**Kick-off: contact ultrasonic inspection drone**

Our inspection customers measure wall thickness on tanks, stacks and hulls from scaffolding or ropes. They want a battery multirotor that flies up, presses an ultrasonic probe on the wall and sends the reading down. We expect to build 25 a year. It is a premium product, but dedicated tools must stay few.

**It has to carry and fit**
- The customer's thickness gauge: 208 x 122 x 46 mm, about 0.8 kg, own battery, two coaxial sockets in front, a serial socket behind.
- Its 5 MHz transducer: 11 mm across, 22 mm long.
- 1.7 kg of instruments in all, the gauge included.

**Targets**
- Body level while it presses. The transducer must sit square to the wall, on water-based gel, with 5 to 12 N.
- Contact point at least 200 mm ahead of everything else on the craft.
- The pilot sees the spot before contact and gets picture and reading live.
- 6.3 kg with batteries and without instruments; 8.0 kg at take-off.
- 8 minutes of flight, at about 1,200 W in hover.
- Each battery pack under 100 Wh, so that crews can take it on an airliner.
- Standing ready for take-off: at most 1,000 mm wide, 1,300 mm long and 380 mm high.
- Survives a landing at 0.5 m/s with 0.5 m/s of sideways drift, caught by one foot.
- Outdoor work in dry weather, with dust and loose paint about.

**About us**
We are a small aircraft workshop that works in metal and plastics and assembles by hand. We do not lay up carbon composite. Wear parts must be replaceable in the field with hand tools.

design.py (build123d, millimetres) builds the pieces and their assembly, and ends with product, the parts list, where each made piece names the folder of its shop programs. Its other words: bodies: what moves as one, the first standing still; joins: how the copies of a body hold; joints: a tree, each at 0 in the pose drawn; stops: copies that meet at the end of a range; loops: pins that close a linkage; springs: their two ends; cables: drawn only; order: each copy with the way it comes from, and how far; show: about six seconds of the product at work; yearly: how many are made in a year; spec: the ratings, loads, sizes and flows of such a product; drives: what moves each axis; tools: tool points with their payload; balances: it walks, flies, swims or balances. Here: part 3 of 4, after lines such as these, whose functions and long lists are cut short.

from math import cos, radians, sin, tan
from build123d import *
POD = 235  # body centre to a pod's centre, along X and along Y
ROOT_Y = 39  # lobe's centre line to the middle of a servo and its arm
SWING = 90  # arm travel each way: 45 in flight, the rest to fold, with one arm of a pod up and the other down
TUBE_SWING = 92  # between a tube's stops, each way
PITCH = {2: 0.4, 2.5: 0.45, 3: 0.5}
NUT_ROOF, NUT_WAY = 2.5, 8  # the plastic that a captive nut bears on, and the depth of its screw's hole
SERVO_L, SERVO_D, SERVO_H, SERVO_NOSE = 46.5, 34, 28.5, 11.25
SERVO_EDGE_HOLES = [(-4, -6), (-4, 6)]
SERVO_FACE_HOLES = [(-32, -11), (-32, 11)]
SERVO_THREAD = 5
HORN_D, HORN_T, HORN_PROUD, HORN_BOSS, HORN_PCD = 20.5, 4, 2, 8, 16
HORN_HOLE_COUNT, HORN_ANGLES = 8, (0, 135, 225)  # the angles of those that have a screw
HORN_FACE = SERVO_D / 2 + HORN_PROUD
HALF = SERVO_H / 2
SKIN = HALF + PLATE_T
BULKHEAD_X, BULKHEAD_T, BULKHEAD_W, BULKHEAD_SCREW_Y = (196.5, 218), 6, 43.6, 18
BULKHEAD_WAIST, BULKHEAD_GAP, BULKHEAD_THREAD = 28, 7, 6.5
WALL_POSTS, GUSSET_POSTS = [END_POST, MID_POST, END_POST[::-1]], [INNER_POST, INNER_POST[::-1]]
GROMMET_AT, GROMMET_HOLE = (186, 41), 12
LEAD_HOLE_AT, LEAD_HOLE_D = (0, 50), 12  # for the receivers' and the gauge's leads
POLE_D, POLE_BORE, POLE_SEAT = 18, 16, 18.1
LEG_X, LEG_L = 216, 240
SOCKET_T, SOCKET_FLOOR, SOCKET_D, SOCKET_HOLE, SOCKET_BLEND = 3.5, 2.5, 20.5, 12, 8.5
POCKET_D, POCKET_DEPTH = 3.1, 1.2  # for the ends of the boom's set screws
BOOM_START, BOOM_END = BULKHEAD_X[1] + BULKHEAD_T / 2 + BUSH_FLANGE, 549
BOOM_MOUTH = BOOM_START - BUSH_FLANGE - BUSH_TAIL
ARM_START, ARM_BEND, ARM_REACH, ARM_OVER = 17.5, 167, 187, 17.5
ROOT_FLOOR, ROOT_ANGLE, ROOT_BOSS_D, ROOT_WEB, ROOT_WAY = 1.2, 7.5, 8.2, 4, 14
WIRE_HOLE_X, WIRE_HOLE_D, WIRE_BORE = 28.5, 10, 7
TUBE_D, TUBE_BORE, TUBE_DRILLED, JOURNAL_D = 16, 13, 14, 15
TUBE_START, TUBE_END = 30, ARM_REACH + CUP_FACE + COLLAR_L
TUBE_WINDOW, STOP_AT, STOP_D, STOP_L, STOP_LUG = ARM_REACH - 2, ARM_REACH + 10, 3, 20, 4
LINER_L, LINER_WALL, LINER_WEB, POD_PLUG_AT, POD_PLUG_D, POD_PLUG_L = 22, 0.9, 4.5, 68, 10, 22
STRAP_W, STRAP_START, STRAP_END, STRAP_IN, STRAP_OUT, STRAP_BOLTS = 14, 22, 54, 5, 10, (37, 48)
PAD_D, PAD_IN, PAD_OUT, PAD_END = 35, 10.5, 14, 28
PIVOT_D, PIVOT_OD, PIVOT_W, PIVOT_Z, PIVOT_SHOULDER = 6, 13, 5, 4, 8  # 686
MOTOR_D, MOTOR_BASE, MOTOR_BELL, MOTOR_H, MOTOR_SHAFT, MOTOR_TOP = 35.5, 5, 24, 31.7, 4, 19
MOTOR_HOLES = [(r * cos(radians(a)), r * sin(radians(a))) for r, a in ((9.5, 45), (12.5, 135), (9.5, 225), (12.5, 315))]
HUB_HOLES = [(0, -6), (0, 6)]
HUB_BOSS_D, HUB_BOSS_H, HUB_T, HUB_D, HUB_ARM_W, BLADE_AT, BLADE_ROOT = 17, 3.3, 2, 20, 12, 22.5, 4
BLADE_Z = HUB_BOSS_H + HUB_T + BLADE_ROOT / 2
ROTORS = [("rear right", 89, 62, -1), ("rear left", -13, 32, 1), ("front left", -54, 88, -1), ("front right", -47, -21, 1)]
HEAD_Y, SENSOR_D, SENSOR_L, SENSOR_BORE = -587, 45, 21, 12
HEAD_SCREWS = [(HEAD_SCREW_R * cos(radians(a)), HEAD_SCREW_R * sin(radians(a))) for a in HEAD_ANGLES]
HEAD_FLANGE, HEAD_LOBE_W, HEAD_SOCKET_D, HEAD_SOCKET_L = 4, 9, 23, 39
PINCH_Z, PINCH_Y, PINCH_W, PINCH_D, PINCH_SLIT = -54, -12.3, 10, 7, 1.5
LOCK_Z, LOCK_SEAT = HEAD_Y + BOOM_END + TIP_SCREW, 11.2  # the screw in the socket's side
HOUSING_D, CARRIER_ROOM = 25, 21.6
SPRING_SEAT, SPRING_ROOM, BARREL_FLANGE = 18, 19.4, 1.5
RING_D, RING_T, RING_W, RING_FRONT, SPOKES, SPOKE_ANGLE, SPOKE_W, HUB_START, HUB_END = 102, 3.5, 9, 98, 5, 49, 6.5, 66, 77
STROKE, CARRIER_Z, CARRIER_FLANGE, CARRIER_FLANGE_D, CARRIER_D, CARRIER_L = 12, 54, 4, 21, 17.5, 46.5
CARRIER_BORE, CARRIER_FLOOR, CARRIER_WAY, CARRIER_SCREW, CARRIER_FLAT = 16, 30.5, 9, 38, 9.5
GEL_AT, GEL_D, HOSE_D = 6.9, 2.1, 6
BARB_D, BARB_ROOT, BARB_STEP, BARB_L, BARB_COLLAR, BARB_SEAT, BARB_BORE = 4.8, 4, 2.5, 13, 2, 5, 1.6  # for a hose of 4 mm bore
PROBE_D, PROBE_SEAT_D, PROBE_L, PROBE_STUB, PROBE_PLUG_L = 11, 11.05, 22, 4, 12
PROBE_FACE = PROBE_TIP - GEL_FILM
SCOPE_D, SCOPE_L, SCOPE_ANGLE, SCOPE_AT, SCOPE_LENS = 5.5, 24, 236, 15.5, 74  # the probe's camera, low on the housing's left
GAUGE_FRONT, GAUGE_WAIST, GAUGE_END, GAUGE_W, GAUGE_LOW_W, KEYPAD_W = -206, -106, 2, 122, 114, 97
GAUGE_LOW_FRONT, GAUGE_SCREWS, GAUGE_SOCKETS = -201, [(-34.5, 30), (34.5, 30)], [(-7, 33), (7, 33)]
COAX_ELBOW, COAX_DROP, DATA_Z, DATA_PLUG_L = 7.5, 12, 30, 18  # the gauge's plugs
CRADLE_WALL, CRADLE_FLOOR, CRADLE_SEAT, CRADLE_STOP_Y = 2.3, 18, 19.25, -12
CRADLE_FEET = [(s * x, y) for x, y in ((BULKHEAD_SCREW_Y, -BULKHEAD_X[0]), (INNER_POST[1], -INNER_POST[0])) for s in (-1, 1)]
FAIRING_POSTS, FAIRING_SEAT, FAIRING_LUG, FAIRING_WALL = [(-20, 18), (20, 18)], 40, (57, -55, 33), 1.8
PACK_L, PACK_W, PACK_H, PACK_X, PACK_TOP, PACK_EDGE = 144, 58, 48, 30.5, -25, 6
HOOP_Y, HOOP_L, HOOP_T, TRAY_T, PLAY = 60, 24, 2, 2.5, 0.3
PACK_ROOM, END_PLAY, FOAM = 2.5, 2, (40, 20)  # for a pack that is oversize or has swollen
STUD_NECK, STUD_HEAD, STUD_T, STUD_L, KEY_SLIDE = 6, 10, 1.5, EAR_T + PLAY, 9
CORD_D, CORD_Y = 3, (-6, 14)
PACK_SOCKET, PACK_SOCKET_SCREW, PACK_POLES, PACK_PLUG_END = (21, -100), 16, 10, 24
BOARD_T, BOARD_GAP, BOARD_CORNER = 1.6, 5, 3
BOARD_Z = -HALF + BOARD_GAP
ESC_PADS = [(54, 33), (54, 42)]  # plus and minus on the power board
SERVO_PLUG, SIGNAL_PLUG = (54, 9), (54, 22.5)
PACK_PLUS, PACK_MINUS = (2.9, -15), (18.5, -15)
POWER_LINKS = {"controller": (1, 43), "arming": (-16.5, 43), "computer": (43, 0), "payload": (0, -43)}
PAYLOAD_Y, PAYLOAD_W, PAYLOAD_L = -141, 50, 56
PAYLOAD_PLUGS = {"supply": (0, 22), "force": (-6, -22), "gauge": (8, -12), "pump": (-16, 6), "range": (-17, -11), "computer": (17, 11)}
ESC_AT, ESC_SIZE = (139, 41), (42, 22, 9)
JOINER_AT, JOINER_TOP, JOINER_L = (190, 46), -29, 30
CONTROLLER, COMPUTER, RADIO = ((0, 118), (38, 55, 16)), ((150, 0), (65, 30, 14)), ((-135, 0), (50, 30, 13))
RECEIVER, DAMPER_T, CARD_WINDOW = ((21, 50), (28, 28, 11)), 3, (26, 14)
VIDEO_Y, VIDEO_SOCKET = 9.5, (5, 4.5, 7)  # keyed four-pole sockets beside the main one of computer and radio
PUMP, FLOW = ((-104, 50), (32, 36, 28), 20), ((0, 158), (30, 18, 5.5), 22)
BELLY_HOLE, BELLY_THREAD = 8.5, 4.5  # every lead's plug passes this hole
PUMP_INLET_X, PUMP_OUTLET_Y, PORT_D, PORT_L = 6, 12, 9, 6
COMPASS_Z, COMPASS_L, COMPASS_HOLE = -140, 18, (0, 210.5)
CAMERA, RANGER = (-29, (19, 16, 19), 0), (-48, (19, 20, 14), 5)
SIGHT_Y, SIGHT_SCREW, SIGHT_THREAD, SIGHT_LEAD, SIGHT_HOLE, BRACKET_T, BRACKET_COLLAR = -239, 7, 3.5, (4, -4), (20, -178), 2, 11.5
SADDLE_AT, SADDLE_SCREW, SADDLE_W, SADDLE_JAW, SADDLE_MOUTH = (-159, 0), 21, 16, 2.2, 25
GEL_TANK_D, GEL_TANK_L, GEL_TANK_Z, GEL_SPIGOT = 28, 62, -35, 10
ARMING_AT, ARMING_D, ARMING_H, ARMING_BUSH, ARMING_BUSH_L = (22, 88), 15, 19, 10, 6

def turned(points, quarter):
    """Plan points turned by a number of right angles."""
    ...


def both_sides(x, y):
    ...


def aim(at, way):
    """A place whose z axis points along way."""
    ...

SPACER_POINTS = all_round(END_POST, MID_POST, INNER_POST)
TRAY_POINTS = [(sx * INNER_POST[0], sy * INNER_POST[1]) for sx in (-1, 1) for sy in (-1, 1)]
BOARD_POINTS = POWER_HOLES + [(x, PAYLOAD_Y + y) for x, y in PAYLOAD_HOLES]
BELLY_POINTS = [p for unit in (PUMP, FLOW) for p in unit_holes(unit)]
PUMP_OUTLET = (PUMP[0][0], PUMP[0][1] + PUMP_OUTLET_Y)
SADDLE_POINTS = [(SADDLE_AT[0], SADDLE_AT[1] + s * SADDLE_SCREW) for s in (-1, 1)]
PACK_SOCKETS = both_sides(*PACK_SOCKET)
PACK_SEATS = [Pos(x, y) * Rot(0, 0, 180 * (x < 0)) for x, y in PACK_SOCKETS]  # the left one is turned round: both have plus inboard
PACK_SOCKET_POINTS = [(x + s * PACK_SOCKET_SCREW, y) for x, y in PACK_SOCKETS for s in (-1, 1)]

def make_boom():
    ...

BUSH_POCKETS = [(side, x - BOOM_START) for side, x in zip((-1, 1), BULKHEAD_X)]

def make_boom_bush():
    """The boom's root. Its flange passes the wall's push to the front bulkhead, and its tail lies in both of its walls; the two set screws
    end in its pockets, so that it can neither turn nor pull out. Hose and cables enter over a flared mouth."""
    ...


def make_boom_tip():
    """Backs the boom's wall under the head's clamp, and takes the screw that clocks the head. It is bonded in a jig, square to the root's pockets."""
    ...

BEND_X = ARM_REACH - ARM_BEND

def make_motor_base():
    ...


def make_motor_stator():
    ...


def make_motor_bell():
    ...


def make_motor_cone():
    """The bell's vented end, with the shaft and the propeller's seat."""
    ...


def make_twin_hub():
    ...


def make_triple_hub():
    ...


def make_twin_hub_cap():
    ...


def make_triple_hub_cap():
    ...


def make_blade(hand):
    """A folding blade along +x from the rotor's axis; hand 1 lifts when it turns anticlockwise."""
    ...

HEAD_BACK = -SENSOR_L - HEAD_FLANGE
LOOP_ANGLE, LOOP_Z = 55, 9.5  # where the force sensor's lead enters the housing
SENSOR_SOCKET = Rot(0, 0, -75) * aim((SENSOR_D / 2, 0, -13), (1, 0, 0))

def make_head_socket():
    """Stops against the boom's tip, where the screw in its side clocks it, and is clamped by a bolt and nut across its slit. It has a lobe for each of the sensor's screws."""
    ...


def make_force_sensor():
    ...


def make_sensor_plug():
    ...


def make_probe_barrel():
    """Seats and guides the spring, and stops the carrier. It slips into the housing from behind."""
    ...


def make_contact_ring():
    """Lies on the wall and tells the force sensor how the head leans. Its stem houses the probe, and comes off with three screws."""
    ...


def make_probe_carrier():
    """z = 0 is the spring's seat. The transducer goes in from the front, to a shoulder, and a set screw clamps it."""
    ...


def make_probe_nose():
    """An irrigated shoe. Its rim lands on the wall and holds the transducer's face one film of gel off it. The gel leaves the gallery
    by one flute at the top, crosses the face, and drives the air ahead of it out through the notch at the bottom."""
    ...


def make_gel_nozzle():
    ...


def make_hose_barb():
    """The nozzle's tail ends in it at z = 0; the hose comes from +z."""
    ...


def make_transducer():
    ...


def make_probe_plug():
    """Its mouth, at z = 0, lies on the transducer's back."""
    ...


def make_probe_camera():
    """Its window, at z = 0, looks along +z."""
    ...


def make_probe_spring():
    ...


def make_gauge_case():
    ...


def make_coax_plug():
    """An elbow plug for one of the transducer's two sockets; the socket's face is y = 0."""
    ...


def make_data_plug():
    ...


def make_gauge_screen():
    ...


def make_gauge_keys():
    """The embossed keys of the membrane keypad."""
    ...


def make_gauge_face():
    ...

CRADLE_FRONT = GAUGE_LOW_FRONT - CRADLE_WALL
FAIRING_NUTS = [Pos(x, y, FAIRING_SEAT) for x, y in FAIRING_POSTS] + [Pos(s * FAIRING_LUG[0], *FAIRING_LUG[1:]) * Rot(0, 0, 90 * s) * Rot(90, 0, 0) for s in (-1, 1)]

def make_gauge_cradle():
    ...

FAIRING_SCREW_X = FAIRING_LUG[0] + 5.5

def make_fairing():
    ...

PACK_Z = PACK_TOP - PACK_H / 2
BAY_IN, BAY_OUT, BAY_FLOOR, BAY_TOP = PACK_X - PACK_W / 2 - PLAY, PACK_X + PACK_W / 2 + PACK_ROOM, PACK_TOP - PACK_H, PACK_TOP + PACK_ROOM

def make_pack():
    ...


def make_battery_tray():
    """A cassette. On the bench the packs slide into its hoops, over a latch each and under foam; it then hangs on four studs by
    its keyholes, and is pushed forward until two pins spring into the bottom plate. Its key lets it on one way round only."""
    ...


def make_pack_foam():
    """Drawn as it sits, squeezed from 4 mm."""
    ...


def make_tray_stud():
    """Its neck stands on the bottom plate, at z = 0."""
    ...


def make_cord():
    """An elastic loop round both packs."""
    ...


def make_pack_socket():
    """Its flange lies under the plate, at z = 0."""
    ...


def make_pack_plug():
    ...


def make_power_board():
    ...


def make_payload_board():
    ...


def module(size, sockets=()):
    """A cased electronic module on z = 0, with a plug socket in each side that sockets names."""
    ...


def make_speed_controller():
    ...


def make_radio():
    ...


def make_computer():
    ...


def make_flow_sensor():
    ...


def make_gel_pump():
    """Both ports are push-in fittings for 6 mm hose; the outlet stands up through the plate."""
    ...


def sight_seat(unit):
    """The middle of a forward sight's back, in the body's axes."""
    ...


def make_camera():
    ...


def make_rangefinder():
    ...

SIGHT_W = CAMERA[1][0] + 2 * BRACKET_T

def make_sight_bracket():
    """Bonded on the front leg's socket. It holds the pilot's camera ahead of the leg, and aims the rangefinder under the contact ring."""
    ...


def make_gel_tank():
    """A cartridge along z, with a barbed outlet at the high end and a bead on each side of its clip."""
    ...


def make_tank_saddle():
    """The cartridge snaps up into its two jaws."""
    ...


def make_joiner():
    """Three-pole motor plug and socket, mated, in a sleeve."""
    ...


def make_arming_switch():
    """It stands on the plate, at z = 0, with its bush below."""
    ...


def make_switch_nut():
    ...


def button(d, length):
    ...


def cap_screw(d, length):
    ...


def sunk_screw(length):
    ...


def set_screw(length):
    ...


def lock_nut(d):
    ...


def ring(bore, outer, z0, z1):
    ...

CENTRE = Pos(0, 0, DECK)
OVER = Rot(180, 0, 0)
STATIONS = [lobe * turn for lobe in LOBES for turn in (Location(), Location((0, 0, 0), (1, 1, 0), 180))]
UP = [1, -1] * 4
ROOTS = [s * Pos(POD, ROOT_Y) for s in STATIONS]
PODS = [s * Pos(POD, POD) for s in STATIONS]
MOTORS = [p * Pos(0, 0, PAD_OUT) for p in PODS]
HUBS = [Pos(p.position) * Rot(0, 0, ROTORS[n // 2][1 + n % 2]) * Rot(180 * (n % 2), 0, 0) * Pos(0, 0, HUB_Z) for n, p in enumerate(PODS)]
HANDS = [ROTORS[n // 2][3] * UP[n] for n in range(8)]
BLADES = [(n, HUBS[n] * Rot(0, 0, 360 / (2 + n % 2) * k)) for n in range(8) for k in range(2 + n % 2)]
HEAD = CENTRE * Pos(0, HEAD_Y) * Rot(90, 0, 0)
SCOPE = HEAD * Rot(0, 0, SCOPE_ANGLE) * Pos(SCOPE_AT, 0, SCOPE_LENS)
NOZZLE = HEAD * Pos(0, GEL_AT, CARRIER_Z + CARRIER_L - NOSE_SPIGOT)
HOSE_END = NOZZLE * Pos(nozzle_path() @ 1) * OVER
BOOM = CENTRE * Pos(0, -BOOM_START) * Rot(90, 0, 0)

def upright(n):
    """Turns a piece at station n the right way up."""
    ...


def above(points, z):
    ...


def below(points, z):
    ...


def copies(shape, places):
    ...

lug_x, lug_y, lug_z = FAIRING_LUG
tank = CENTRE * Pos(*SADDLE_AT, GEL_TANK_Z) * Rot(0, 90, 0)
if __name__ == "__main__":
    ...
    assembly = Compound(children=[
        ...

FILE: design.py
        *copies(button(2.5, 25), [p * upright(n) * Pos(x, 0, -STRAP_OUT) * OVER for n, p in enumerate(PODS) for x in STRAP_BOLTS]),  # Strap bolt
        *copies(lock_nut(2.5), [p * upright(n) * Pos(x, 0, STRAP_OUT) for n, p in enumerate(PODS) for x in STRAP_BOLTS]),  # Strap nut
        *copies(ring(PIVOT_D, 8.2, 0, PIVOT_W), [p * Pos(0, 0, PIVOT_Z) for p in PODS]),  # Pivot bearing inner
        *copies(ring(8.24, PIVOT_OD, 0, PIVOT_W), [p * OVER * Pos(0, 0, PIVOT_Z) for p in PODS]),  # Pivot bearing outer
        *copies(ring(3.2, 7, 0, 0.5), [p * Pos(0, 0, PIVOT_Z) * OVER for p in PODS]),  # Pivot washer
        *copies(button(3, 8), [p * Pos(0, 0, PIVOT_Z - 0.5) * OVER for p in PODS]),  # Pivot screw
        *copies(make_motor_base(), MOTORS),  # Motor base
        *copies(make_motor_stator(), MOTORS),  # Motor stator
        *copies(make_motor_bell(), MOTORS),  # Motor bell
        *copies(make_motor_cone(), [h * Pos(0, 0, -MOTOR_H) for h in HUBS]),  # Motor cone
        *copies(sunk_screw(8), [p * Pos(x, y, PAD_IN) * OVER for p in PODS for x, y in MOTOR_HOLES]),  # Motor screw
        *copies(make_twin_hub(), HUBS[0::2]),  # Twin hub
        *copies(make_triple_hub(), HUBS[1::2]),  # Triple hub
        *copies(cap_screw(2.5, 10), [h * Pos(x, y, HUB_BOSS_H + HUB_T) for h in HUBS for x, y in HUB_HOLES]),  # Hub screw
        *copies(make_twin_hub_cap(), [h * Pos(0, 0, BLADE_Z + BLADE_ROOT / 2) for h in HUBS[0::2]]),  # Twin hub cap
        *copies(make_triple_hub_cap(), [h * Pos(0, 0, BLADE_Z + BLADE_ROOT / 2) for h in HUBS[1::2]]),  # Triple hub cap
        *copies(make_blade(1), [b * Pos(0, 0, BLADE_Z) * upright(n) for n, b in BLADES if HANDS[n] > 0]),  # Blade CCW
        *copies(make_blade(-1), [b * Pos(0, 0, BLADE_Z) * upright(n) for n, b in BLADES if HANDS[n] < 0]),  # Blade CW
        *copies(cap_screw(3, 14), [b * Pos(BLADE_AT, 0, BLADE_Z + BLADE_ROOT / 2 + HUB_T) for _, b in BLADES]),  # Blade screw
        *copies(lock_nut(3), [b * Pos(BLADE_AT, 0, HUB_BOSS_H) * OVER * Rot(0, 0, 30) for _, b in BLADES]),  # Blade nut
        BOOM * make_boom(),  # Boom-1
        BOOM * make_boom_bush(),  # Boom bush-1
        HEAD * Pos(0, 0, HEAD_Y + BOOM_END) * OVER * make_boom_tip(),  # Boom tip-1
        *copies(set_screw(6), [BOOM * aim((0, side * (POLE_D / 2 - POCKET_DEPTH + 6), z), (0, side, 0)) for side, z in BUSH_POCKETS]),  # Boom set screw
        HEAD * make_head_socket(),  # Head socket-1
        HEAD * aim((PINCH_W / 2, PINCH_Y, PINCH_Z), (1, 0, 0)) * button(2.5, 14),  # Head bolt-1
        HEAD * Pos(-PINCH_W / 2, PINCH_Y, PINCH_Z) * Rot(0, -90, 0) * lock_nut(2.5),  # Head nut-1
        HEAD * aim((LOCK_SEAT, 0, LOCK_Z), (1, 0, 0)) * button(2.5, 5),  # Head screw-1
        HEAD * make_force_sensor(),  # Force sensor-1
        HEAD * SENSOR_SOCKET * make_sensor_plug(),  # Sensor plug-1
        *copies(button(3, 8), [HEAD * aim((x, y, z), (0, 0, s)) for z, s in ((HEAD_BACK, -1), (HEAD_FLANGE, 1)) for x, y in HEAD_SCREWS]),  # Sensor screw
        HEAD * make_probe_barrel(),  # Probe barrel-1
        HEAD * make_contact_ring(),  # Contact ring-1
        SCOPE * make_probe_camera(),  # Probe camera-1
        HEAD * Pos(0, 0, SPRING_SEAT) * make_probe_spring(),  # Probe spring-1
        HEAD * Pos(0, 0, CARRIER_Z) * make_probe_carrier(),  # Probe carrier-1
        HEAD * Pos(0, 0, CARRIER_Z + CARRIER_L) * make_probe_nose(),  # Probe nose-1
        NOZZLE * make_gel_nozzle(),  # Gel nozzle-1
        HOSE_END * make_hose_barb(),  # Hose barb-1
        HOSE_END * ring(HOSE_D, HOSE_D + 1, BARB_COLLAR - BARB_SEAT, BARB_STEP),  # Hose clamp-1
        HEAD * Pos(0, 0, PROBE_FACE) * make_transducer(),  # Transducer-1
        HEAD * Pos(0, 0, PROBE_FACE - PROBE_L) * make_probe_plug(),  # Probe plug-1
        HEAD * aim((0, -PROBE_D / 2 - 3, CARRIER_Z + CARRIER_SCREW), (0, -1, 0)) * set_screw(3),  # Probe set screw-1
        CENTRE * make_gauge_cradle(),  # Gauge cradle-1
        *copies(button(2.5, 10), above(CRADLE_FEET, CRADLE_SEAT)),  # Cradle screw
        CENTRE * make_gauge_case(),  # Gauge case-1
        CENTRE * make_gauge_screen(),  # Gauge screen-1
        CENTRE * make_gauge_keys(),  # Gauge keys-1
        CENTRE * make_gauge_face(),  # Gauge face-1
        *copies(button(3, 8), [CENTRE * aim((x, CRADLE_FRONT, z), (0, -1, 0)) for x, z in GAUGE_SCREWS]),  # Gauge screw
        *copies(make_coax_plug(), [CENTRE * Pos(x, GAUGE_LOW_FRONT, z) for x, z in GAUGE_SOCKETS]),  # Coax plug
        CENTRE * Pos(0, GAUGE_END, DATA_Z) * make_data_plug(),  # Data plug-1
        CENTRE * make_fairing(),  # Fairing-1
        *copies(cap_screw(2.5, 8), above(FAIRING_POSTS, FAIRING_SEAT + 2)),  # Fairing top screw
        *copies(button(2.5, 12), [CENTRE * aim((s * FAIRING_SCREW_X, lug_y, lug_z), (s, 0, 0)) for s in (-1, 1)]),  # Fairing side screw
        *copies(lock_nut(2.5), [CENTRE * seat * Pos(0, 0, -NUT_ROOF) * Rot(180, 0, 30) for seat in FAIRING_NUTS]),  # Fairing nut
        CENTRE * make_battery_tray(),  # Battery tray-1
        *copies(make_tray_stud(), below(TRAY_POINTS, -SKIN)),  # Tray stud
        *copies(button(2.5, 12), below(TRAY_POINTS, -SKIN - STUD_L - STUD_T)),  # Tray screw
        *copies(make_pack_foam(), above(both_sides(PACK_X, -HOOP_Y) + both_sides(PACK_X, HOOP_Y), BAY_TOP)),  # Pack foam
        *copies(make_pack(), above(both_sides(PACK_X, END_PLAY), PACK_Z)),  # Pack
        *copies(make_cord(), above([(0, y) for y in CORD_Y], PACK_Z)),  # Cord
        *copies(make_pack_socket(), [CENTRE * seat * Pos(0, 0, -SKIN) for seat in PACK_SEATS]),  # Pack socket
        *copies(make_pack_plug(), [CENTRE * seat * Pos(0, 0, -SKIN) for seat in PACK_SEATS]),  # Pack plug
        *copies(button(2.5, 5), above(PACK_SOCKET_POINTS + BELLY_POINTS, -HALF)),  # Belly screw
        CENTRE * Pos(0, 0, BOARD_Z) * make_power_board(),  # Power board-1
        CENTRE * Pos(0, PAYLOAD_Y, BOARD_Z) * make_payload_board(),  # Payload board-1
        *copies(ring(3.2, 6, 0, BOARD_GAP), above(BOARD_POINTS, -HALF)),  # Board spacer
        *copies(button(3, 14), below(BOARD_POINTS, -SKIN)),  # Board screw
        *copies(lock_nut(3), above(BOARD_POINTS, BOARD_Z + BOARD_T)),  # Board nut
        *copies(make_speed_controller(), [s * Pos(*ESC_AT) * upright(n) * Pos(0, 0, -HALF) for n, s in enumerate(STATIONS)]),  # Speed controller
        *copies(make_joiner(), [s * Pos(*JOINER_AT) * upright(n) * Pos(0, 0, JOINER_TOP) for n, s in enumerate(STATIONS)]),  # Motor plug
        CENTRE * Pos(*CONTROLLER[0], -HALF) * module((*CONTROLLER[1][:2], DAMPER_T)),  # Damping pad-1
        CENTRE * Pos(*CONTROLLER[0], DAMPER_T - HALF) * module(CONTROLLER[1], [(0, -1), (0, 1), (-1, 0), (1, 0)]),  # Flight controller-1
        CENTRE * Pos(*COMPUTER[0], -HALF) * make_computer(),  # Computer-1
        CENTRE * Pos(*RADIO[0], -HALF) * make_radio(),  # Radio-1
        *copies(module(RECEIVER[1], [(-1, 0), (1, 0)]), above([(s * RECEIVER[0][0], RECEIVER[0][1]) for s in (-1, 1)], SKIN)),  # Satellite receiver
        CENTRE * Pos(*PUMP[0], -SKIN) * make_gel_pump(),  # Gel pump-1
        CENTRE * make_sight_bracket(),  # Sight bracket-1
        CENTRE * sight_seat(RANGER) * make_rangefinder(),  # Rangefinder-1
        CENTRE * sight_seat(CAMERA) * make_camera(),  # Camera-1
        *copies(cap_screw(2, 5), [CENTRE * sight_seat(unit) * aim((s * SIGHT_W / 2, -SIGHT_SCREW, 0), (s, 0, 0)) for unit in (CAMERA, RANGER) for s in (-1, 1)]),  # Sight screw
        CENTRE * Pos(*FLOW[0], -SKIN) * make_flow_sensor(),  # Flow sensor-1
        CENTRE * Pos(*ARMING_AT, SKIN) * make_arming_switch(),  # Arming switch-1
        CENTRE * Pos(*ARMING_AT, HALF) * OVER * make_switch_nut(),  # Switch nut-1
        CENTRE * Pos(*SADDLE_AT, -SKIN) * make_tank_saddle(),  # Tank saddle-1
        *copies(button(2.5, 8), above(SADDLE_POINTS, -HALF)),  # Saddle screw
        *copies(lock_nut(2.5), below(SADDLE_POINTS, -SKIN - NUT_ROOF)),  # Saddle nut
        tank * make_gel_tank(),  # Gel tank-1
    ])


# ---------------------------------------------------------------- product

X, Y, Z, BACK, FORE, DOWN = (1, 0, 0), (0, 1, 0), (0, 0, 1), (-1, 0, 0), (0, -1, 0), (0, 0, -1)
# The arm that swings about Y rolls its pod, the one that swings about X pitches it.
NAMES = [f"{ROTORS[n // 2][0]} {'pitch' if (n // 2 + n) % 2 else 'roll'}" for n in range(8)]
ARM, TUBE = [f"{name} arm" for name in NAMES], [f"{name} tube" for name in NAMES]
ROTOR = [f"{ROTORS[n // 2][0]} {'lower' if n % 2 else 'upper'} rotor" for n in range(8)]


def point(place, *p):
    return [round(v, 3) for v in (place * Pos(*p)).position]


def way(place, v):
    return [round(c, 4) for c in ((place * Pos(*v)).position - place.position).normalized()]


def own(piece, n, each=1):
    """The copies of a piece that belong to station n."""
    return [f"{piece}-{n * each + k + 1}" for k in range(each)]


def every(piece, count, first=0):
    return [f"{piece}-{first + k + 1}" for k in range(count)]


def shell(n, part=""):
    return f"{'Right' if n % 2 else 'Left'} arm{part}-{n // 2 + 1}"


def hub_of(n, part=""):
    return f"{'Triple' if n % 2 else 'Twin'} hub{part}-{n // 2 + 1}"


def at_blades(piece, n):
    return [f"{piece}-{k + 1}" for k, (m, _) in enumerate(BLADES) if m == n]


def blades_of(n):
    alike = [m for m, _ in BLADES if HANDS[m] == HANDS[n]]
    return [f"Blade {'CCW' if HANDS[n] > 0 else 'CW'}-{k + 1}" for k, m in enumerate(alike) if m == n]


def made(folder, material, finish, **more):
    return {"folder": folder, "material": material, "finish": finish, **more}


def bought(name, material, finish, grams, **more):
    return {"bought": name, "material": material, "finish": finish, "grams": grams, **more}


def standard(name, finish="stainless steel"):
    return {"bought": name, "finish": finish}


def tapped(d, depth, mouths):
    """mouths: (point, direction into the metal)."""
    return [{"male": False, "d": d, "pitch": PITCH[d], "from": list(p), "to": [a + depth * b for a, b in zip(p, v)]} for p, v in mouths]


def belly_threads(unit):
    """The module's own two brass inserts."""
    return tapped(2.5, BELLY_THREAD, [((s * unit[2] / 2, 0, 0), DOWN) for s in (-1, 1)])


def sight_threads(unit):
    return tapped(2, SIGHT_THREAD, [((s * unit[1][0] / 2, -SIGHT_SCREW, 0), (-s, 0, 0)) for s in (-1, 1)])


ALU, NYLON, BRIGHT, BLACK, MATT, GLOSS, CARBON = "aluminium 6061-T6", "PA12", "plain aluminium", "black anodised", "#1c1c1e plastic", "#111113 paint", "#19191b plastic"
SERVO = "smart servo 28.5 x 46.5 x 34 with horn and idler, 12 V, 2.3 A, 3 N m, 77 rpm, steel gears 212:1, magnetic encoder, RS-485"
MOTOR = "brushless outrunner motor 2814, 515 KV, 26 V, 24 A, 530 W"
GAUGE = "handheld ultrasonic thickness gauge 208 x 122 x 46 with its own battery"
TUBE_BEARING = "sealed ball bearing 6702-2RS 15 x 21 x 4"
pieces = {
    "Top plate": made("top_plate", "phenolic laminate", "#222224 plastic"),
    "Bottom plate": made("bottom_plate", "phenolic laminate", "#222224 plastic"),
    "Side wall": made("side_wall", NYLON, MATT),
    "Spacer": made("spacer", ALU, BRIGHT),
    "Bulkhead": made("bulkhead", ALU, BRIGHT),
    "Leg socket": made("leg_socket", ALU, BLACK),
    "Boom bush": made("boom_bush", ALU, BLACK),
    "Boom tip": made("boom_tip", ALU, BLACK),
    "Cheek": made("cheek", "aluminium 7075-T6", BLACK),
    "Left arm": made("left_arm", "aluminium 6061-T4", GLOSS),
    "Left arm top": made("left_arm_top", "aluminium 6061-T4", GLOSS),
    "Right arm": made("right_arm", "aluminium 6061-T4", GLOSS),
    "Right arm top": made("right_arm_top", "aluminium 6061-T4", GLOSS),
    "Root sleeve": made("root_sleeve", ALU, BRIGHT),
    "Root insert": made("root_insert", NYLON, MATT),
    "End cap": made("end_cap", NYLON, MATT),
    "Bearing cup": made("bearing_cup", ALU, BRIGHT),
    "Collar": made("collar", ALU, BRIGHT),
    "Tilt tube": made("tilt_tube", ALU, BLACK),
    "Tube plug": made("tube_plug", NYLON, MATT),
    "Tube liner": made("tube_liner", NYLON, MATT),
    "Motor strap": made("motor_strap", "aluminium 7075-T6", BRIGHT),
    "Eye strap": made("eye_strap", "aluminium 7075-T6", BRIGHT),
    "Twin hub": made("twin_hub", ALU, BLACK),
    "Triple hub": made("triple_hub", ALU, BLACK),
    "Twin hub cap": made("twin_hub_cap", ALU, BRIGHT),
    "Triple hub cap": made("triple_hub_cap", ALU, BRIGHT),
    "Head socket": made("head_socket", NYLON, MATT),
    "Probe barrel": made("probe_barrel", NYLON, MATT),
    "Contact ring": made("contact_ring", NYLON, MATT),
    "Probe carrier": made("probe_carrier", "stainless steel 303", "stainless steel"),
    "Probe nose": made("probe_nose", "stainless steel 303", "stainless steel"),
    "Hose barb": made("hose_barb", "stainless steel 303", "stainless steel"),
    "Gel nozzle": made("gel_nozzle", "stainless steel 304", "stainless steel"),
    "Probe spring": made("probe_spring", "stainless steel 304", "stainless steel"),
    "Gauge cradle": made("gauge_cradle", NYLON, MATT),
    "Fairing": made("fairing", NYLON, MATT),
    "Battery tray": made("battery_tray", NYLON, "#38383a plastic"),
    "Tray stud": made("tray_stud", ALU, BRIGHT),
    "Tank saddle": made("tank_saddle", NYLON, MATT),
    "Sight bracket": made("sight_bracket", NYLON, MATT),
    "Power board": made("power_board", "FR4", "green plastic"),
    "Payload board": made("payload_board", "FR4", "green plastic"),
    "Servo case": bought(SERVO, "aluminium", BLACK, 72, threads=tapped(2.5, SERVO_THREAD, [((x, y, s * HALF), (0, 0, -s)) for x, y in SERVO_EDGE_HOLES for s in (-1, 1)] + [((x, SERVO_D / 2, z), FORE) for x, z in SERVO_FACE_HOLES])),
    "Servo output": bought(SERVO, "aluminium", BRIGHT, 10, threads=tapped(2, HORN_T, [((p.position.X, s * HORN_FACE, p.position.Y), (0, -s, 0)) for p in PolarLocations(HORN_PCD / 2, HORN_HOLE_COUNT) for s in (-1, 1)])),
    "Motor base": bought(MOTOR, "aluminium", BRIGHT, 15, threads=tapped(3, MOTOR_BASE - 0.3, [((x, y, 0), Z) for x, y in MOTOR_HOLES])),
    "Motor stator": bought(MOTOR, "copper on silicon steel", "copper", 42),
    "Motor bell": bought(MOTOR, "steel", "blackened steel", 28),
    "Motor cone": bought(MOTOR, "aluminium", BRIGHT, 10, threads=tapped(2.5, 6.5, [((x, y, MOTOR_H), DOWN) for x, y in HUB_HOLES])),
    "Blade CCW": bought("folding propeller blade 12.5 x 4.3, anticlockwise", "carbon fibre", "#2a2a2c plastic", 7),
    "Blade CW": bought("folding propeller blade 12.5 x 4.3, clockwise", "carbon fibre", "#2a2a2c plastic", 7),
    "Tube bearing outer": bought(TUBE_BEARING, "bearing steel", "ground steel", 1.9),
    "Tube bearing inner": bought(TUBE_BEARING, "bearing steel", "ground steel", 1.5),
    "Pivot bearing outer": standard("BEARING 686", "ground steel"),
    "Pivot bearing inner": standard("BEARING 686", "ground steel"),
    "Leg": bought(f"roll-wrapped carbon fibre tube 18 x 16, {LEG_L} long", "carbon fibre", CARBON, 20),
    "Boom": bought(f"roll-wrapped carbon fibre tube 18 x 16, {BOOM_END - BOOM_START:g} long", "carbon fibre", CARBON, 27.3),
    "Foot": bought("hollow rubber landing foot for 18 mm tube, 42 long", "rubber", "black rubber", 8),
    "Grommet": bought("rubber grommet for a 12 mm hole, 12 x 8, 1.5 mm panel", "rubber", "black rubber", 0.91),
    "Arm grommet": bought("push-in rubber grommet, hole 10, bore 7, for thin sheet", "rubber", "black rubber", 0.4),
    "Tube grommet": bought("thin-flanged silicone grommet, hole 10, bore 7, for a curved wall", "silicone", "black rubber", 0.3),
    "Force sensor": bought("three-axis force and tilt sensor 45 x 21, 100 N, with overload stops for 1000 N and 30 N m, 5 V, serial output", "aluminium", BRIGHT, 60,
                           threads=tapped(3, 5, [((x, y, z), v) for x, y in HEAD_SCREWS for z, v in ((0, DOWN), (-SENSOR_L, Z))])),
    "Sensor plug": bought("keyed four-pole push-pull plug, 5 mm", "PA6", MATT, 0.5),
    "Probe plug": bought("keyed twin coaxial push-pull plug, 7 mm", "brass", "chrome", 2),
    "Coax plug": bought("coaxial push-pull elbow plug, size 00", "brass", "blackened steel", 4),
    "Data plug": bought("keyed serial data plug", "PVC", MATT, 3),
    "Hose clamp": bought("crimp sleeve for 6 mm hose", "stainless steel", "stainless steel", 0.4),
    "Transducer": bought("dual-element ultrasonic transducer 5 MHz, 11 mm tip", "stainless steel", "blackened steel", 10),
    "Gauge case": bought(GAUGE, "PC-ABS", "#2b2b2d plastic", 790, threads=tapped(3, 7, [((x, GAUGE_LOW_FRONT, z), Y) for x, z in GAUGE_SCREWS])),
    "Gauge screen": bought(GAUGE, "glass", "#a9b7c8 plastic", 12),
    "Gauge keys": bought(GAUGE, "PET", "#c9cbc2 plastic", 8),
    "Gauge face": bought(GAUGE, "PET", "#343436 plastic", 3),
    "Pack": bought("lithium polymer pack 6S HV, 22.8 V, 4350 mAh, 25 C, with protection and thermistor", "lithium polymer", "#b9bcc4 plastic", 625),
    "Cord": bought("elastic cord loop 3 mm", "rubber", "black rubber", 2.5),
    "Pack foam": bought("self-adhesive foam pad 40 x 20, cut from 4 mm tape", "foam", "black foam", 0.3),
    "Pack socket": bought("keyed two-pole panel socket, 120 A", "PA6", "#b9ae94 plastic", 12, threads=tapped(2.5, BELLY_THREAD, [((s * PACK_SOCKET_SCREW, 0, 0), DOWN) for s in (-1, 1)])),
    "Pack plug": bought("keyed two-pole anti-spark plug, 120 A", "PA6", "#b9ae94 plastic", 11),
    "Speed controller": bought("brushless speed controller 6S, 35 A, with status lamp", "aluminium", BLACK, 14),
    "Motor plug": bought("three-pole motor plug and socket MR60, 30 A, in a sleeve", "PA6", "#94918a plastic", 6),
    "Pod plug": bought("round three-pole motor plug and socket MT30, 30 A peak", "PA6", "yellow plastic", 3),
    "Damping pad": bought("self-adhesive damping foam pad 38 x 55 x 3", "foam", "black foam", 1),
    "Flight controller": bought("flight controller 5 V 2 W with inertial unit, barometer, 16 outputs and current-limited ports", "ABS", MATT, 37),
    "Computer": bought("video and data computer 5 V 6 W with H.264 encoder, Ethernet and memory card", "aluminium", BLACK, 35),
    "Radio": bought("digital video and data radio 2.4 GHz 1 W, 20 Mbit/s, with Ethernet and serial ports and patch antennas, 5 V", "aluminium", BLACK, 30),
    "Satellite receiver": bought("satellite receiver, 5 V", "ABS", MATT, 14),
    "Compass": bought("potted three-axis compass 5 V, 15.6 x 18", "epoxy", MATT, 4),
    "Gel pump": bought("peristaltic pump 5 V 5 W, 3 bar, with clip-on tube cassette", "PA6", MATT, 55, threads=belly_threads(PUMP)),
    "Gel tank": bought("gel cartridge 30 ml with follower piston and barbed outlet", "PP", "#d8d5cc plastic", 42),
    "Rangefinder": bought("laser rangefinder 5 V, 12 m, 2 degree beam", "ABS", MATT, 6, threads=sight_threads(RANGER)),
    "Camera": bought("camera 1920 x 1080, 5 V", "ABS", MATT, 9, threads=sight_threads(CAMERA)),
    "Probe camera": bought("sealed USB inspection camera 5.5 x 24 with ring light, 5 V", "stainless steel", "blackened steel", 2),
    "Flow sensor": bought("downward range and optical flow sensor, 5 V", "ABS", MATT, 5, threads=belly_threads(FLOW)),
    "Arming switch": bought("lit two-pole latching push button 24 V 1 A, M10 x 0.75 bush", "PA6", "red plastic", 6, threads=[{"male": True, "d": ARMING_BUSH, "pitch": 0.75, "from": [0, 0, 0], "to": [0, 0, -ARMING_BUSH_L]}]),
    "Switch nut": bought("thin panel nut M10x0.75, hexagon 12, 2 thick, brass", "brass", "nickel", 0.88, threads=[{"male": False, "d": ARMING_BUSH, "pitch": 0.75, "from": [0, 0, 0], "to": [0, 0, 2]}]),
    "Board spacer": bought("aluminium round spacer M3 x 5, plain, outside 6", "aluminium", BRIGHT, 0.27),
    "Blade screw": standard("ISO4762 M3x14", "blackened steel"),
    "Blade nut": standard("ISO10511 M3", "blackened steel"),
    "Fairing top screw": standard("ISO4762 M2.5x8", "blackened steel"),
    **{piece: standard(size) for size, some in {
        "ISO7380 M2.5x5": ("Servo screw", "Belly screw", "Head screw"),
        "ISO7380 M2.5x6": ("Top screw", "Bottom screw", "Wall screw"),
        "ISO7380 M2.5x8": ("Saddle screw",),
        "ISO7380 M2.5x10": ("Leg screw", "Cradle screw"),
        "ISO7380 M2.5x12": ("Tray screw", "Fairing side screw"),
        "ISO7380 M2.5x14": ("Head bolt",),
        "ISO7380 M2.5x25": ("Strap bolt",),
        "ISO7380 M3x8": ("Pivot screw", "Sensor screw", "Gauge screw", "Cheek screw"),
        "ISO7380 M3x14": ("Board screw",),
        "ISO4762 M2x5": ("Horn screw", "Sight screw"),
        "ISO4762 M2.5x5": ("Collar screw",),
        "ISO4762 M2.5x10": ("Hub screw",),
        "ISO10642 M3x8": ("Motor screw",),
        "ISO4026 M3x3": ("Probe set screw",),
        "ISO4026 M3x6": ("Boom set screw",),
        "ISO4026 M3x20": ("Stop screw",),
        "ISO10511 M2.5": ("Strap nut", "Head nut", "Fairing nut", "Saddle nut"),
        "ISO10511 M3": ("Board nut", "Stop nut"),
        "ISO7089 M3": ("Pivot washer",),
    }.items() for piece in some},
}

ON_ARM = {"Servo output": 1, "Cheek": 2, "Horn screw": 6, "Cheek screw": 8, "Root sleeve": 4, "Root insert": 1, "Arm grommet": 1, "End cap": 1, "Bearing cup": 2, "Tube bearing outer": 2}
ON_TUBE = {"Tilt tube": 1, "Tube bearing inner": 2, "Collar": 2, "Collar screw": 4, "Tube plug": 1, "Tube grommet": 1, "Stop screw": 1, "Stop nut": 1, "Pod plug": 1, "Tube liner": 1, "Motor strap": 1, "Eye strap": 1,
           "Strap bolt": 2, "Strap nut": 2, "Pivot bearing inner": 1, "Pivot bearing outer": 1, "Pivot washer": 1, "Pivot screw": 1, "Motor base": 1, "Motor stator": 1, "Motor screw": 4}
ON_ROTOR = {"Motor bell": 1, "Motor cone": 1, "Hub screw": 2}
bodies, joints, loops, drives = {"frame": ["Bottom plate-1"]}, [], [], []
stops = [{"joint": "probe", "at": 0, "between": ["Probe carrier-1", "Contact ring-1"]}, {"joint": "probe", "at": STROKE, "between": ["Probe carrier-1", "Probe barrel-1"]}]

joins = [
    *[[f"Side wall-{k + 1}", f"Spacer-{SPACER_POINTS.index(p) + 1}", "glue"] for k in range(4) for p in turned(WALL_POSTS + GUSSET_POSTS, k)],  # so that the walls take the shear between the plates
    *[[f"Leg-{k}", f"Leg socket-{k}", "glue"] for k in range(1, 5)],
    *[[f"Foot-{k}", f"Leg-{k}", "press"] for k in range(1, 5)],
    *[[grommet, "Bottom plate-1", "snap"] for grommet in every("Grommet", 8)],
    *[[unit, "Bottom plate-1", "glue"] for unit in every("Speed controller", 8) + ["Damping pad-1", "Computer-1", "Radio-1"]],  # mounting tape, which peels for service
    *[[unit, "Top plate-1", "glue"] for unit in every("Satellite receiver", 2)],  # mounting tape
    ["Flight controller-1", "Damping pad-1", "glue"],  # the pad's own adhesive
    *[[f"Gauge {part}-1", "Gauge case-1", "glue"] for part in ("screen", "keys", "face")],  # as the gauge is sold
    ["Gel tank-1", "Tank saddle-1", "snap"],
    ["Battery tray-1", "Bottom plate-1", "snap"],  # the studs carry the cassette, its two pins lock it
    *[[f"Pack-{k}", "Battery tray-1", "snap"] for k in (1, 2)],
    *[[f"Cord-{k}", f"Pack-{m}", "tie"] for k in (1, 2) for m in (1, 2)],  # elastic, knotted under tension
    *[[foam, "Battery tray-1", "glue"] for foam in every("Pack foam", 4)],  # the pads' own adhesive
    # Plugs are gripped by their contacts' springs and pulled by hand
    *[[f"Pack plug-{k}", f"Pack socket-{k}", "press"] for k in (1, 2)],
    *[[plug, "Gauge case-1", "press"] for plug in ("Coax plug-1", "Coax plug-2", "Data plug-1")],
    ["Sensor plug-1", "Force sensor-1", "press"],
    ["Probe plug-1", "Transducer-1", "press"],
    ["Compass-1", "Leg-2", "glue"],
    ["Sight bracket-1", "Leg socket-4", "glue"],
    *[[fitting, "Boom-1", "glue"] for fitting in ("Boom bush-1", "Boom tip-1")],
    ["Head socket-1", "Boom-1", "clamp"],
    ["Probe camera-1", "Contact ring-1", "snap"],
    # Epoxy seals the gel's way; with the ring off and the transducer out, it is flushed as one piece
    ["Probe nose-1", "Probe carrier-1", "glue"],
    ["Gel nozzle-1", "Probe carrier-1", "glue"],
    ["Hose barb-1", "Gel nozzle-1", "glue"],
]
for n, pod in enumerate(PODS):
    k = n + 1
    halves = [shell(n), shell(n, " top")]
    bodies[ARM[n]] = [*halves, *[c for piece, each in ON_ARM.items() for c in own(piece, n, each)]]
    bodies[TUBE[n]] = [c for piece, each in ON_TUBE.items() for c in own(piece, n, each)]
    bodies[ROTOR[n]] = [*[c for piece, each in ON_ROTOR.items() for c in own(piece, n, each)], hub_of(n), hub_of(n, " cap"), *blades_of(n), *at_blades("Blade screw", n), *at_blades("Blade nut", n)]
    joints += [
        {"name": NAMES[n], "type": "hinge", "on": "frame", "moves": ARM[n], "at": point(ROOTS[n], 0, 0, 0), "axis": [abs(c) for c in way(pod, Y)], "range": [-SWING, SWING]},
        {"name": TUBE[n], "type": "hinge", "on": ARM[n], "moves": TUBE[n], "at": point(pod, ARM_REACH, 0, 0), "axis": [abs(c) for c in way(pod, X)], "range": [-TUBE_SWING, TUBE_SWING]},
        {"name": ROTOR[n], "type": "hinge", "on": TUBE[n], "moves": ROTOR[n], "at": point(MOTORS[n], 0, 0, MOTOR_BELL / 2), "axis": [0, 0, HANDS[n]]},
    ]
    drives += [
        {"joint": NAMES[n], "by": [f"Servo case-{k}", f"Servo output-{k}"], "rated": 1, "peak": 3, "speed": 460},
        {"joint": ROTOR[n], "by": [f"Motor stator-{k}", f"Motor bell-{k}"], "rated": 0.3, "peak": 0.44, "speed": 54000},
    ]
    stops += [{"joint": TUBE[n], "at": s * TUBE_SWING, "between": [f"Stop screw-{k}", f"End cap-{k}"]} for s in (-1, 1)]  # a folded pod can't turn over
    if n % 2:
        loops += [{"between": [TUBE[n - 1], TUBE[n]], "at": point(pod, 0, 0, s * (PIVOT_Z + PIVOT_W / 2)), "axis": Z} for s in (-1, 1)]  # the scissor's two bearings
    # Pulsed TIG butt welds with 4043 filler, in a jig with sizing plugs in both ends; dressed flush outside, and inside where root insert and end cap sit
    joins += [[*halves, "weld"]]
    joins += [[part, half, "glue"] for part in (f"Root insert-{k}", f"End cap-{k}", *own("Bearing cup", n, 2)) for half in halves]
    joins += [[sleeve, f"Root insert-{k}", "glue"] for sleeve in own("Root sleeve", n, 4)]
    joins += [[f"Arm grommet-{k}", shell(n), "snap"], [f"Tube grommet-{k}", f"Tilt tube-{k}", "snap"]]
    # The bearings' outer rings are set with retaining compound as well
    joins += [[a, b, "press"] for a, b in zip(own("Tube bearing outer", n, 2), own("Bearing cup", n, 2))]
    joins += [[f"Pivot bearing outer-{k}", f"Eye strap-{k}", "press"]]
bodies["probe"] = [f"{piece}-1" for piece in ("Probe carrier", "Probe nose", "Gel nozzle", "Hose barb", "Hose clamp", "Transducer", "Probe plug", "Probe set screw")]
joints.append({"name": "probe", "type": "slide", "on": "frame", "moves": "probe", "at": point(HEAD, 0, 0, HUB_START), "axis": Y, "range": [0, STROKE]})

# Supply rails
#   22.8 V, 53 A in hover, 205 A for seconds: two packs in parallel, keyed 120 A anti-spark plugs (the isolator), 10 AWG leads, power board;
#     the packs' own protection guards this rail, since a fuse that blew in flight would drop the craft
#   12 V, 4 x 5 A: one fused converter on the power board for the two servos of each lobe, with a clamp diode that takes what they return when they brake
#   5 V, 5 A, flight: fused converter for the motors' signal buffer and the flight controller, whose ports limit the current of radio, receivers, compass and flow sensor
#   5 V, 2 A, computer and both cameras: a fused converter of their own
#   5 V, 2 A, payload: a fused converter of its own; on the payload board pump, force sensor and rangefinder have a resettable fuse each
# Loads
#   8 motors, 24 A peak: a 35 A speed controller each, 16 AWG supply pair and signal lead, three 16 AWG phases with a plug at the body and one in the tube
#   8 servos with their encoders, 2.3 A stalled: a four-core lead each, 12 V and RS-485 from the power board; they have no brakes.
#     The controller lets both arms of a pod go 60 degrees the same way, 5 before the straps meet, and levels them until the rotors stand
#   arming button, two poles and a lamp: five-core lead to the power board. Open, it shuts the motors' signal buffer after 0.15 s, and the servo converters
#     and its lamp about 10 s later, when the rotors stand.
#     Closed, it starts nothing: the buffer also waits for the controller's HOLD line, which is high from power-up until the pilot arms by radio, and again on the radio's stop
#   pump, force sensor, rangefinder, gauge data (RS-232): payload board; transducer: two coaxial leads to the gauge's front sockets
#   receivers, compass (in the rear leg, about 75 mm from any motor lead), flow sensor, radio's supply and control link: flight controller
#   pilot's camera, probe's camera and payload board: computer, which sends pictures and readings to the radio by a shielded Ethernet lead
cables = []
PADS, PHASE_D, SLACK, PACK_LEAD_D, COAX_D = BOARD_Z + BOARD_T, 2.6, 10, 5.2, 1.8


def lead(d, *through, finish="black rubber"):
    cables.append({"d": d, "finish": finish, "through": list(through)})


def via(p, v, place=CENTRE, body="frame"):
    return [body, point(place, *p), way(place, v)]


def station_leads(n):
    def at(p, v, body="frame"):
        """Station coordinates, with z always up."""
        return via((p[0], p[1], UP[n] * p[2]), (v[0], v[1], UP[n] * v[2]), STATIONS[n], body)

    def in_arm(angle, dy, dz):
        a, r = radians(angle), ARM_BEND - dy
        return at((POD + BEND_X + r * sin(a), ROOT_Y + ARM_BEND - r * cos(a), dz), (cos(a), sin(a), 0), ARM[n])

    def in_pod(p, v):
        return via(p, v, PODS[n], TUBE[n])

    (ex, ey), (gx, gy), (jx, jy) = ESC_AT, GROMMET_AT, JOINER_AT
    inlet, outlet, level = ex - ESC_SIZE[0] / 2, ex + ESC_SIZE[0] / 2, ESC_SIZE[2] / 2 - HALF
    for (x, y), s, colour in zip(ESC_PADS, (-1, 1), ("red rubber", "black rubber")):
        lead(2.8, at((x, y, PADS), Z), at((x + 11, y + 0.5, PADS + 11), X), at((inlet, ey + 5 * s, level), X), finish=colour)
    lead(1.5, at((*SIGNAL_PLUG, PADS), Z), at((SIGNAL_PLUG[0] + 7, 22, PADS + 7), X), at((80, 22, -2), X), at((inlet, ey - 9, level), X), finish="white rubber")
    lead(3, at((*SERVO_PLUG, PADS), Z), at((SERVO_PLUG[0] + 13, SERVO_PLUG[1], 5), X), at((92, 22.5, 2), (1, 0.2, -0.2)), at((165, 25, 0), X), at((POD + SERVO_NOSE - SERVO_L + 4, ROOT_Y - 8, 0), X))
    for j in (-1, 0, 1):
        lay, rise = PHASE_D * j, PHASE_D * j * UP[n]
        u, v = -0.75 if j else 1.5, lay / 2  # its place in the bundle of three
        lead(PHASE_D, at((outlet, ey + 4 * j, level + 2), X), at((gx - 9, gy + lay, -6), X), at((gx, gy + lay, -15), DOWN), at((jx - 1, jy - 1.5 + lay, JOINER_TOP), (0.3, 0.3, -1)))
        # The waves in the arm give the 16 mm that the tube winds up at its stops
        waves = [in_arm(angle, -u * (k > 2) + v * (k < 3), (u if k < 3 else v) + SLACK * (-1) ** k) for k, angle in enumerate(range(18, 79, 12))]
        lead(PHASE_D, at((jx + lay, jy, JOINER_TOP - JOINER_L), DOWN), at((jx + 24 + 3 * j, jy - 1 + lay, -76 + 3 * j), X), at((POD + WIRE_HOLE_X - 4 - u, ROOT_Y + v, -36), (0.4, 0, 1), ARM[n]),
             at((POD + WIRE_HOLE_X - u, ROOT_Y + v, -12), Z, ARM[n]), at((POD + WIRE_HOLE_X + 12, ROOT_Y + v, u), X, ARM[n]), *waves,
             in_pod((TUBE_WINDOW + u, -JOURNAL_D / 2, v * UP[n]), (-0.2, 1, 0)), in_pod((TUBE_WINDOW - 11, u + 1, v * UP[n]), BACK), in_pod((POD_PLUG_AT + POD_PLUG_L, u, v * UP[n]), BACK))
        lead(PHASE_D, in_pod((POD_PLUG_AT, -u, v * UP[n]), BACK), in_pod((TUBE_START + LINER_L, -3.6, rise), BACK), in_pod((TUBE_START - 1, -3.6, rise), BACK),
             in_pod((20, -13, rise), FORE), in_pod((13.5 + rise / 2, -25 + 0.7 * rise, 8 + rise / 2), (-0.6, 0, 0.8)), in_pod((7 + rise, -16 + j * UP[n], PAD_OUT + 2.6), Y))


for n in range(8):
    station_leads(n)

for (sx, sy), s in zip(PACK_SOCKETS, (-1, 1)):
    for side, (pad_x, pad_y), mid, colour in ((-1, PACK_PLUS, 14.5, "red rubber"), (1, PACK_MINUS, 20, "black rubber")):
        x, pad, low, bend = sx + s * side * PACK_POLES / 2, s * pad_x, -SKIN - PACK_PLUG_END, 3 * PACK_LEAD_D + 1
        lead(PACK_LEAD_D, via((x, sy, low), DOWN), via((x, sy + bend, low - bend), Y), via((x, END_PLAY - PACK_L / 2, low - bend), Y), finish=colour)
        lead(PACK_LEAD_D, via((x, sy, 4 - SKIN), Z), via((s * mid, sy + 22, PADS + bend), Y), via((s * mid, -62, PADS + bend), Y), via((pad, pad_y - bend, PADS + bend), Y), via((pad, pad_y, PADS), DOWN), finish=colour)

(_, fc_y), (fc_w, fc_l, fc_h) = CONTROLLER
fc_z, fc_front, fc_rear = DAMPER_T + fc_h / 2 - HALF, fc_y - fc_l / 2 + 2.5, fc_y + fc_l / 2 - 2.5
payload = {name: (x, PAYLOAD_Y + y, PADS) for name, (x, y) in PAYLOAD_PLUGS.items()}
link = {name: (x, y, PADS) for name, (x, y) in POWER_LINKS.items()}
computer, radio = (COMPUTER[0][0] - COMPUTER[1][0] / 2 + 2.5, COMPUTER[1][2] / 2 - HALF), (RADIO[0][0] + RADIO[1][0] / 2 - 2.5, RADIO[1][2] / 2 - HALF)
lead(3, via(link["controller"], Z), via((link["controller"][0], 54, 3), Y), via((0, fc_front, fc_z), Y))
lead(2, via(link["computer"], Z), via((51, 0, 1), X), via((computer[0], 0, computer[1]), X))
lead(2.5, via(link["payload"], Z), via((0, -53, 3), FORE), via((0, -108, 3), FORE), via(payload["supply"], DOWN))
lead(2.5, via((*FLOW[0], -SKIN), Z), via((0, FLOW[0][1], fc_z - 8), Z), via((0, FLOW[0][1] - 8, fc_z), FORE), via((0, fc_rear, fc_z), FORE))
compass_y = COMPASS_HOLE[1] + 2
lead(2, via((0, LEG_X, COMPASS_Z), Z), via((0, compass_y, -SKIN - SOCKET_FLOOR), Z), via((0, compass_y, -8), Z), via((3, BULKHEAD_X[0], 0), FORE), via((4, fc_rear, fc_z), FORE))
# The leads of the top plate's units have slack, and are plugged while the plate is held over the body
lead(3, via((*ARMING_AT, SKIN - ARMING_BUSH_L), DOWN), via((ARMING_AT[0] - 7, ARMING_AT[1] - 8, -2), (-1, -0.6, -0.3)), via((-8, 78, -9), BACK), via((-19, 64, -1), (0, -1, 0.6)), via((-16, 53, 3), FORE), via(link["arming"], DOWN))
for s, (x, z) in ((-1, radio), (1, computer)):
    lead(2, via((s * (fc_w / 2 - 2.5), fc_y, fc_z), (s, 0, 0)), via((s * 33, fc_y - 16, 3), (0.4 * s, -1, 0.3)), via((s * 68, 68, 9), (s, -1, 0)), via((s * 86, 22, 4), (0.1 * s, -1, -0.3)), via((x, 4, z), (s, 0, 0)))
    lead(2, via((s * 9.5, RECEIVER[0][1], SKIN + RECEIVER[1][2] / 2), (-s, 0, 0)), via((s * 2.5, RECEIVER[0][1], SKIN - 1.5), DOWN), via((s * 5, RECEIVER[0][1] + 9, 7), (0.5 * s, 1, 0)), via((s * 14, 74, 8), Y), via((s * 4, fc_front, fc_z), Y))
lead(3, via((computer[0], VIDEO_Y, computer[1]), BACK), via((96, VIDEO_Y, -8), BACK), via((76, 4, -2), (-1, -0.2, 0.7)), via((50, 3, 9), BACK), via((-50, -3, 9), BACK), via((-76, -4, -2), (-1, -0.2, -0.7)),
     via((-96, -VIDEO_Y, -8), BACK), via((radio[0], -VIDEO_Y, radio[1]), BACK))
hole_y = LEAD_HOLE_AT[1]
lead(2, via((0, GAUGE_END + DATA_PLUG_L, DATA_Z), Y), via((0, hole_y - 10, DATA_Z), Y), via((0, hole_y, 20), DOWN), via((0, hole_y - 8, 12.7), FORE), via((0, -100, 12.7), FORE), via((8, -142, 4), FORE), via(payload["gauge"], DOWN))


def sight_lead(unit, side):
    """Four cores from a sight's back, past the front leg and up through the bottom plate."""
    x, y = side * SIGHT_HOLE[0], SIGHT_HOLE[1]
    return [via((side * SIGHT_LEAD[0], 0, side * SIGHT_LEAD[1]), Y, CENTRE * sight_seat(unit)), via((side * 15, -LEG_X - 5, -38), (0.4 * side, 1, 0)), via((x, y - 14, -31), (0, 1, 0.3)), via((x, y, -SKIN), Z)]


to_computer = [via((68, -68, 10), (1, 1, 0)), via((86, -22, 4), (0.1, 1, -0.3))]
lead(2.5, *sight_lead(CAMERA, 1), via((23, -162, 6), (0.2, 1, 0)), *to_computer, via((computer[0], -4, computer[1]), X))
lead(2, via(payload["computer"], Z), via((24, -122, 4), (1, 1, 0.2)), via((65, -67, 10), (1, 1, 0)), via((83, -21, 3), (0.1, 1, -0.3)), via((computer[0], -2, computer[1] + 1), X))
lead(2.5, *sight_lead(RANGER, -1), via((-18.5, -165, 2), Y), via(payload["range"], DOWN))
lead(2.5, via((*PUMP[0], -SKIN), Z), via((PUMP[0][0] + 6, PUMP[0][1] - 18, 6), FORE), via((-95, -26, 6), (0.2, -1, 0)), via((-35, -106, 6), (0.7, -1, 0)), via((-22, -128, 2), (0.8, -1, 0)), via(payload["pump"], DOWN))


def down_boom(x, z):
    """Through bush, boom and force sensor, at one place in their bores."""
    return [via((x, 5 - BOOM_MOUTH, z), FORE), via((x, z, -SENSOR_L), Z, HEAD)]


def head(p, v, body="frame"):
    return via(p, v, HEAD, body)


for (x, z), s, place in zip(GAUGE_SOCKETS, (-1, 1), ((-3, -2.2), (1, -3.8))):
    y, notch = GAUGE_LOW_FRONT - COAX_ELBOW, s * (BULKHEAD_WAIST + BULKHEAD_GAP) / 2
    lead(COAX_D, via((x, y, z - COAX_DROP), DOWN), via((s * 13, y, 8), (0.6 * s, 0, -1)), via((notch, -BULKHEAD_X[0] - 3, 0), Y), via((notch, -185, -1), Y), via(((notch + place[0]) / 2, -178, -2), (-s, 0, 0)), *down_boom(*place),
         head((s, -2.5, CARRIER_Z), Z, "probe"), head((s, 0, PROBE_FACE - PROBE_L - PROBE_PLUG_L), Z, "probe"))
a = radians(LOOP_ANGLE)
lead(2.5, via(payload["force"], Z), via((-1, -171, -0.5), (0.6, -1, 0)), *down_boom(3.8, -0.6), head((3.8, -0.6, -1), Z), head((13 * cos(a), 13 * sin(a), LOOP_Z), (cos(a), sin(a), 0)),
     head((27 * cos(a), 27 * sin(a), LOOP_Z), (cos(a), sin(a), 0)), head((38, 2, 4), (0, -1, -0.3)), head((19, -37, -10), (-1, -0.1, -0.2)), via((0, 0, 5), DOWN, HEAD * SENSOR_SOCKET))
scope = HEAD * Rot(0, 0, SCOPE_ANGLE)
lead(2, via((computer[0], -VIDEO_Y, computer[1]), BACK), via((99, -24, 4), (-0.4, -0.9, 0.4)), via((71, -69, 10), (-0.7, -0.9, 0)), via((34, -130, 9), (-0.3, -1, 0)), via((20, -154, 10.5), (-0.6, -1, 0)),
     via((-2, -172, 10), (-0.6, -0.5, -0.3)), *down_boom(-4.7, 0.2), head((-4.7, 0.2, -3), Z), via((HOUSING_D / 2 - 2, 0, LOOP_Z + 1), (1, 0, 0.5), scope), via((SCOPE_AT, 0, LOOP_Z + 12), Z, scope), via((0, 0, -SCOPE_L), Z, SCOPE))
# Gel: polyurethane hose 6 x 4, which slides in the boom with the probe and stays primed. At 3 ml a minute a gel of 140 Pa wall stress
# needs 1.3 bar for hose and nozzle, a stiff one of 260 Pa 2.5 bar; the pump's tube lets by at 3 bar. The film over the face fills in a second, at 0.4 bar
# or less, which lifts the nose with 2 N against the spring's 6 to 11. The gauge measures from echo to echo, which leaves film and paint out
(pump_x, pump_y), spigot_x, bend = PUMP[0], SADDLE_AT[0] + GEL_TANK_L / 2 + GEL_SPIGOT, 3 * HOSE_D
inlet_x, hose_z = pump_x + PUMP_INLET_X, PORT_L - SKIN + bend
lead(HOSE_D, via((spigot_x - 7, 0, GEL_TANK_Z), X), via((inlet_x - bend, 0, GEL_TANK_Z), X), via((inlet_x, bend, GEL_TANK_Z), Y), via((inlet_x, pump_y - PUMP[1][1] / 2, GEL_TANK_Z), Y), finish="clear")
lead(HOSE_D, via((*PUMP_OUTLET, -SKIN), Z), via((*PUMP_OUTLET, PORT_L - SKIN), Z), via((pump_x, PUMP_OUTLET[1] - bend, hose_z), FORE), via((-100, -30, hose_z), (0.2, -1, 0)), via((-40, -110, hose_z), (0.8, -1, 0)),
     via((-8, -154, hose_z), (0.5, -1, 0)), *down_boom(0, 2.8), head((0, 2.8, 0), Z), via((0, 0, BARB_COLLAR - BARB_SEAT), DOWN, HOSE_END, "probe"), finish="clear")


# ---------------------------------------------------------------- order of assembly


def put(some, direction=None, travel=20, place=CENTRE):
    some = [some] if isinstance(some, str) else list(some)
    return {"put": some, "from": way(place, direction), "travel": travel} if direction else {"put": some}


def group(name, direction, travel, steps, place=CENTRE):
    return [{"group": name, "steps": steps}, put(f"@{name}", direction, travel, place)]


def arm_unit(n):
    """Arm, tube and servo are built and wired on the bench, and set on the bottom plate."""
    s, k = STATIONS[n], n + 1
    cheeks, cups, collars = own("Cheek", n, 2), own("Bearing cup", n, 2), own("Collar", n, 2)
    horn, fixing, pins = own("Horn screw", n, 6), own("Cheek screw", n, 8), own("Collar screw", n, 4)
    rings = list(zip(own("Tube bearing outer", n, 2), own("Tube bearing inner", n, 2)))
    swung = {"at": point(ROOTS[n], BEND_X, ARM_BEND, 0), "axis": way(s, Z), "angle": -ROOT_ANGLE - 2}
    steps = [put(shell(n)), put(shell(n, " top"), Z), {**put(f"Root insert-{k}", BACK, 10, s), "turn": swung}, put(own("Root sleeve", n, 4), Y, 40, s), put(f"Arm grommet-{k}", DOWN, 8)]
    for cup, pair, side in zip(cups, rings, (BACK, X)):
        steps += [put(cup, side, 12, s), put(pair, side, 12, s)]
    steps += group(TUBE[n], BACK, 60, [put(f"Tilt tube-{k}"), put(collars[0], X, 60, s), put(pins[0], FORE, 10, s), put(pins[1], Y, 10, s)], s)
    # The phases are threaded with bare ends, before the body's plug is soldered on: window and grommets are in reach through the open ends of tube and arm
    steps += [put(collars[1], X, 12, s), {"put": [f"Tube grommet-{k}"], "path": [[3.5 * c for c in way(s, Y)], [40 * c for c in way(s, X)]]}, *group(f"{TUBE[n]} plug", X, 25, [put(f"Tube plug-{k}"), put(f"Stop nut-{k}", BACK, 10, s)], s),
              put(f"Stop screw-{k}", Y, 35, s), put(pins[2], FORE, 10, s), put(pins[3], Y, 10, s), put(f"End cap-{k}", Y, 20, s)]
    steps += [put(cheeks[0], FORE, 10, s), put(fixing[:4], FORE, 15, s), put([f"Servo case-{k}", f"Servo output-{k}"], Y, 10, s), put(horn[:3], FORE, 10, s),
              put(cheeks[1], Y, 10, s), put(fixing[4:], Y, 15, s), put(horn[3:], Y, 10, s)]
    return [*group(ARM[n], X, 50, steps, s), put(own("Servo screw", n, 4)[n % 2::2], DOWN, 10), put(own("Wall screw", n, 2), Y, 10, s)]
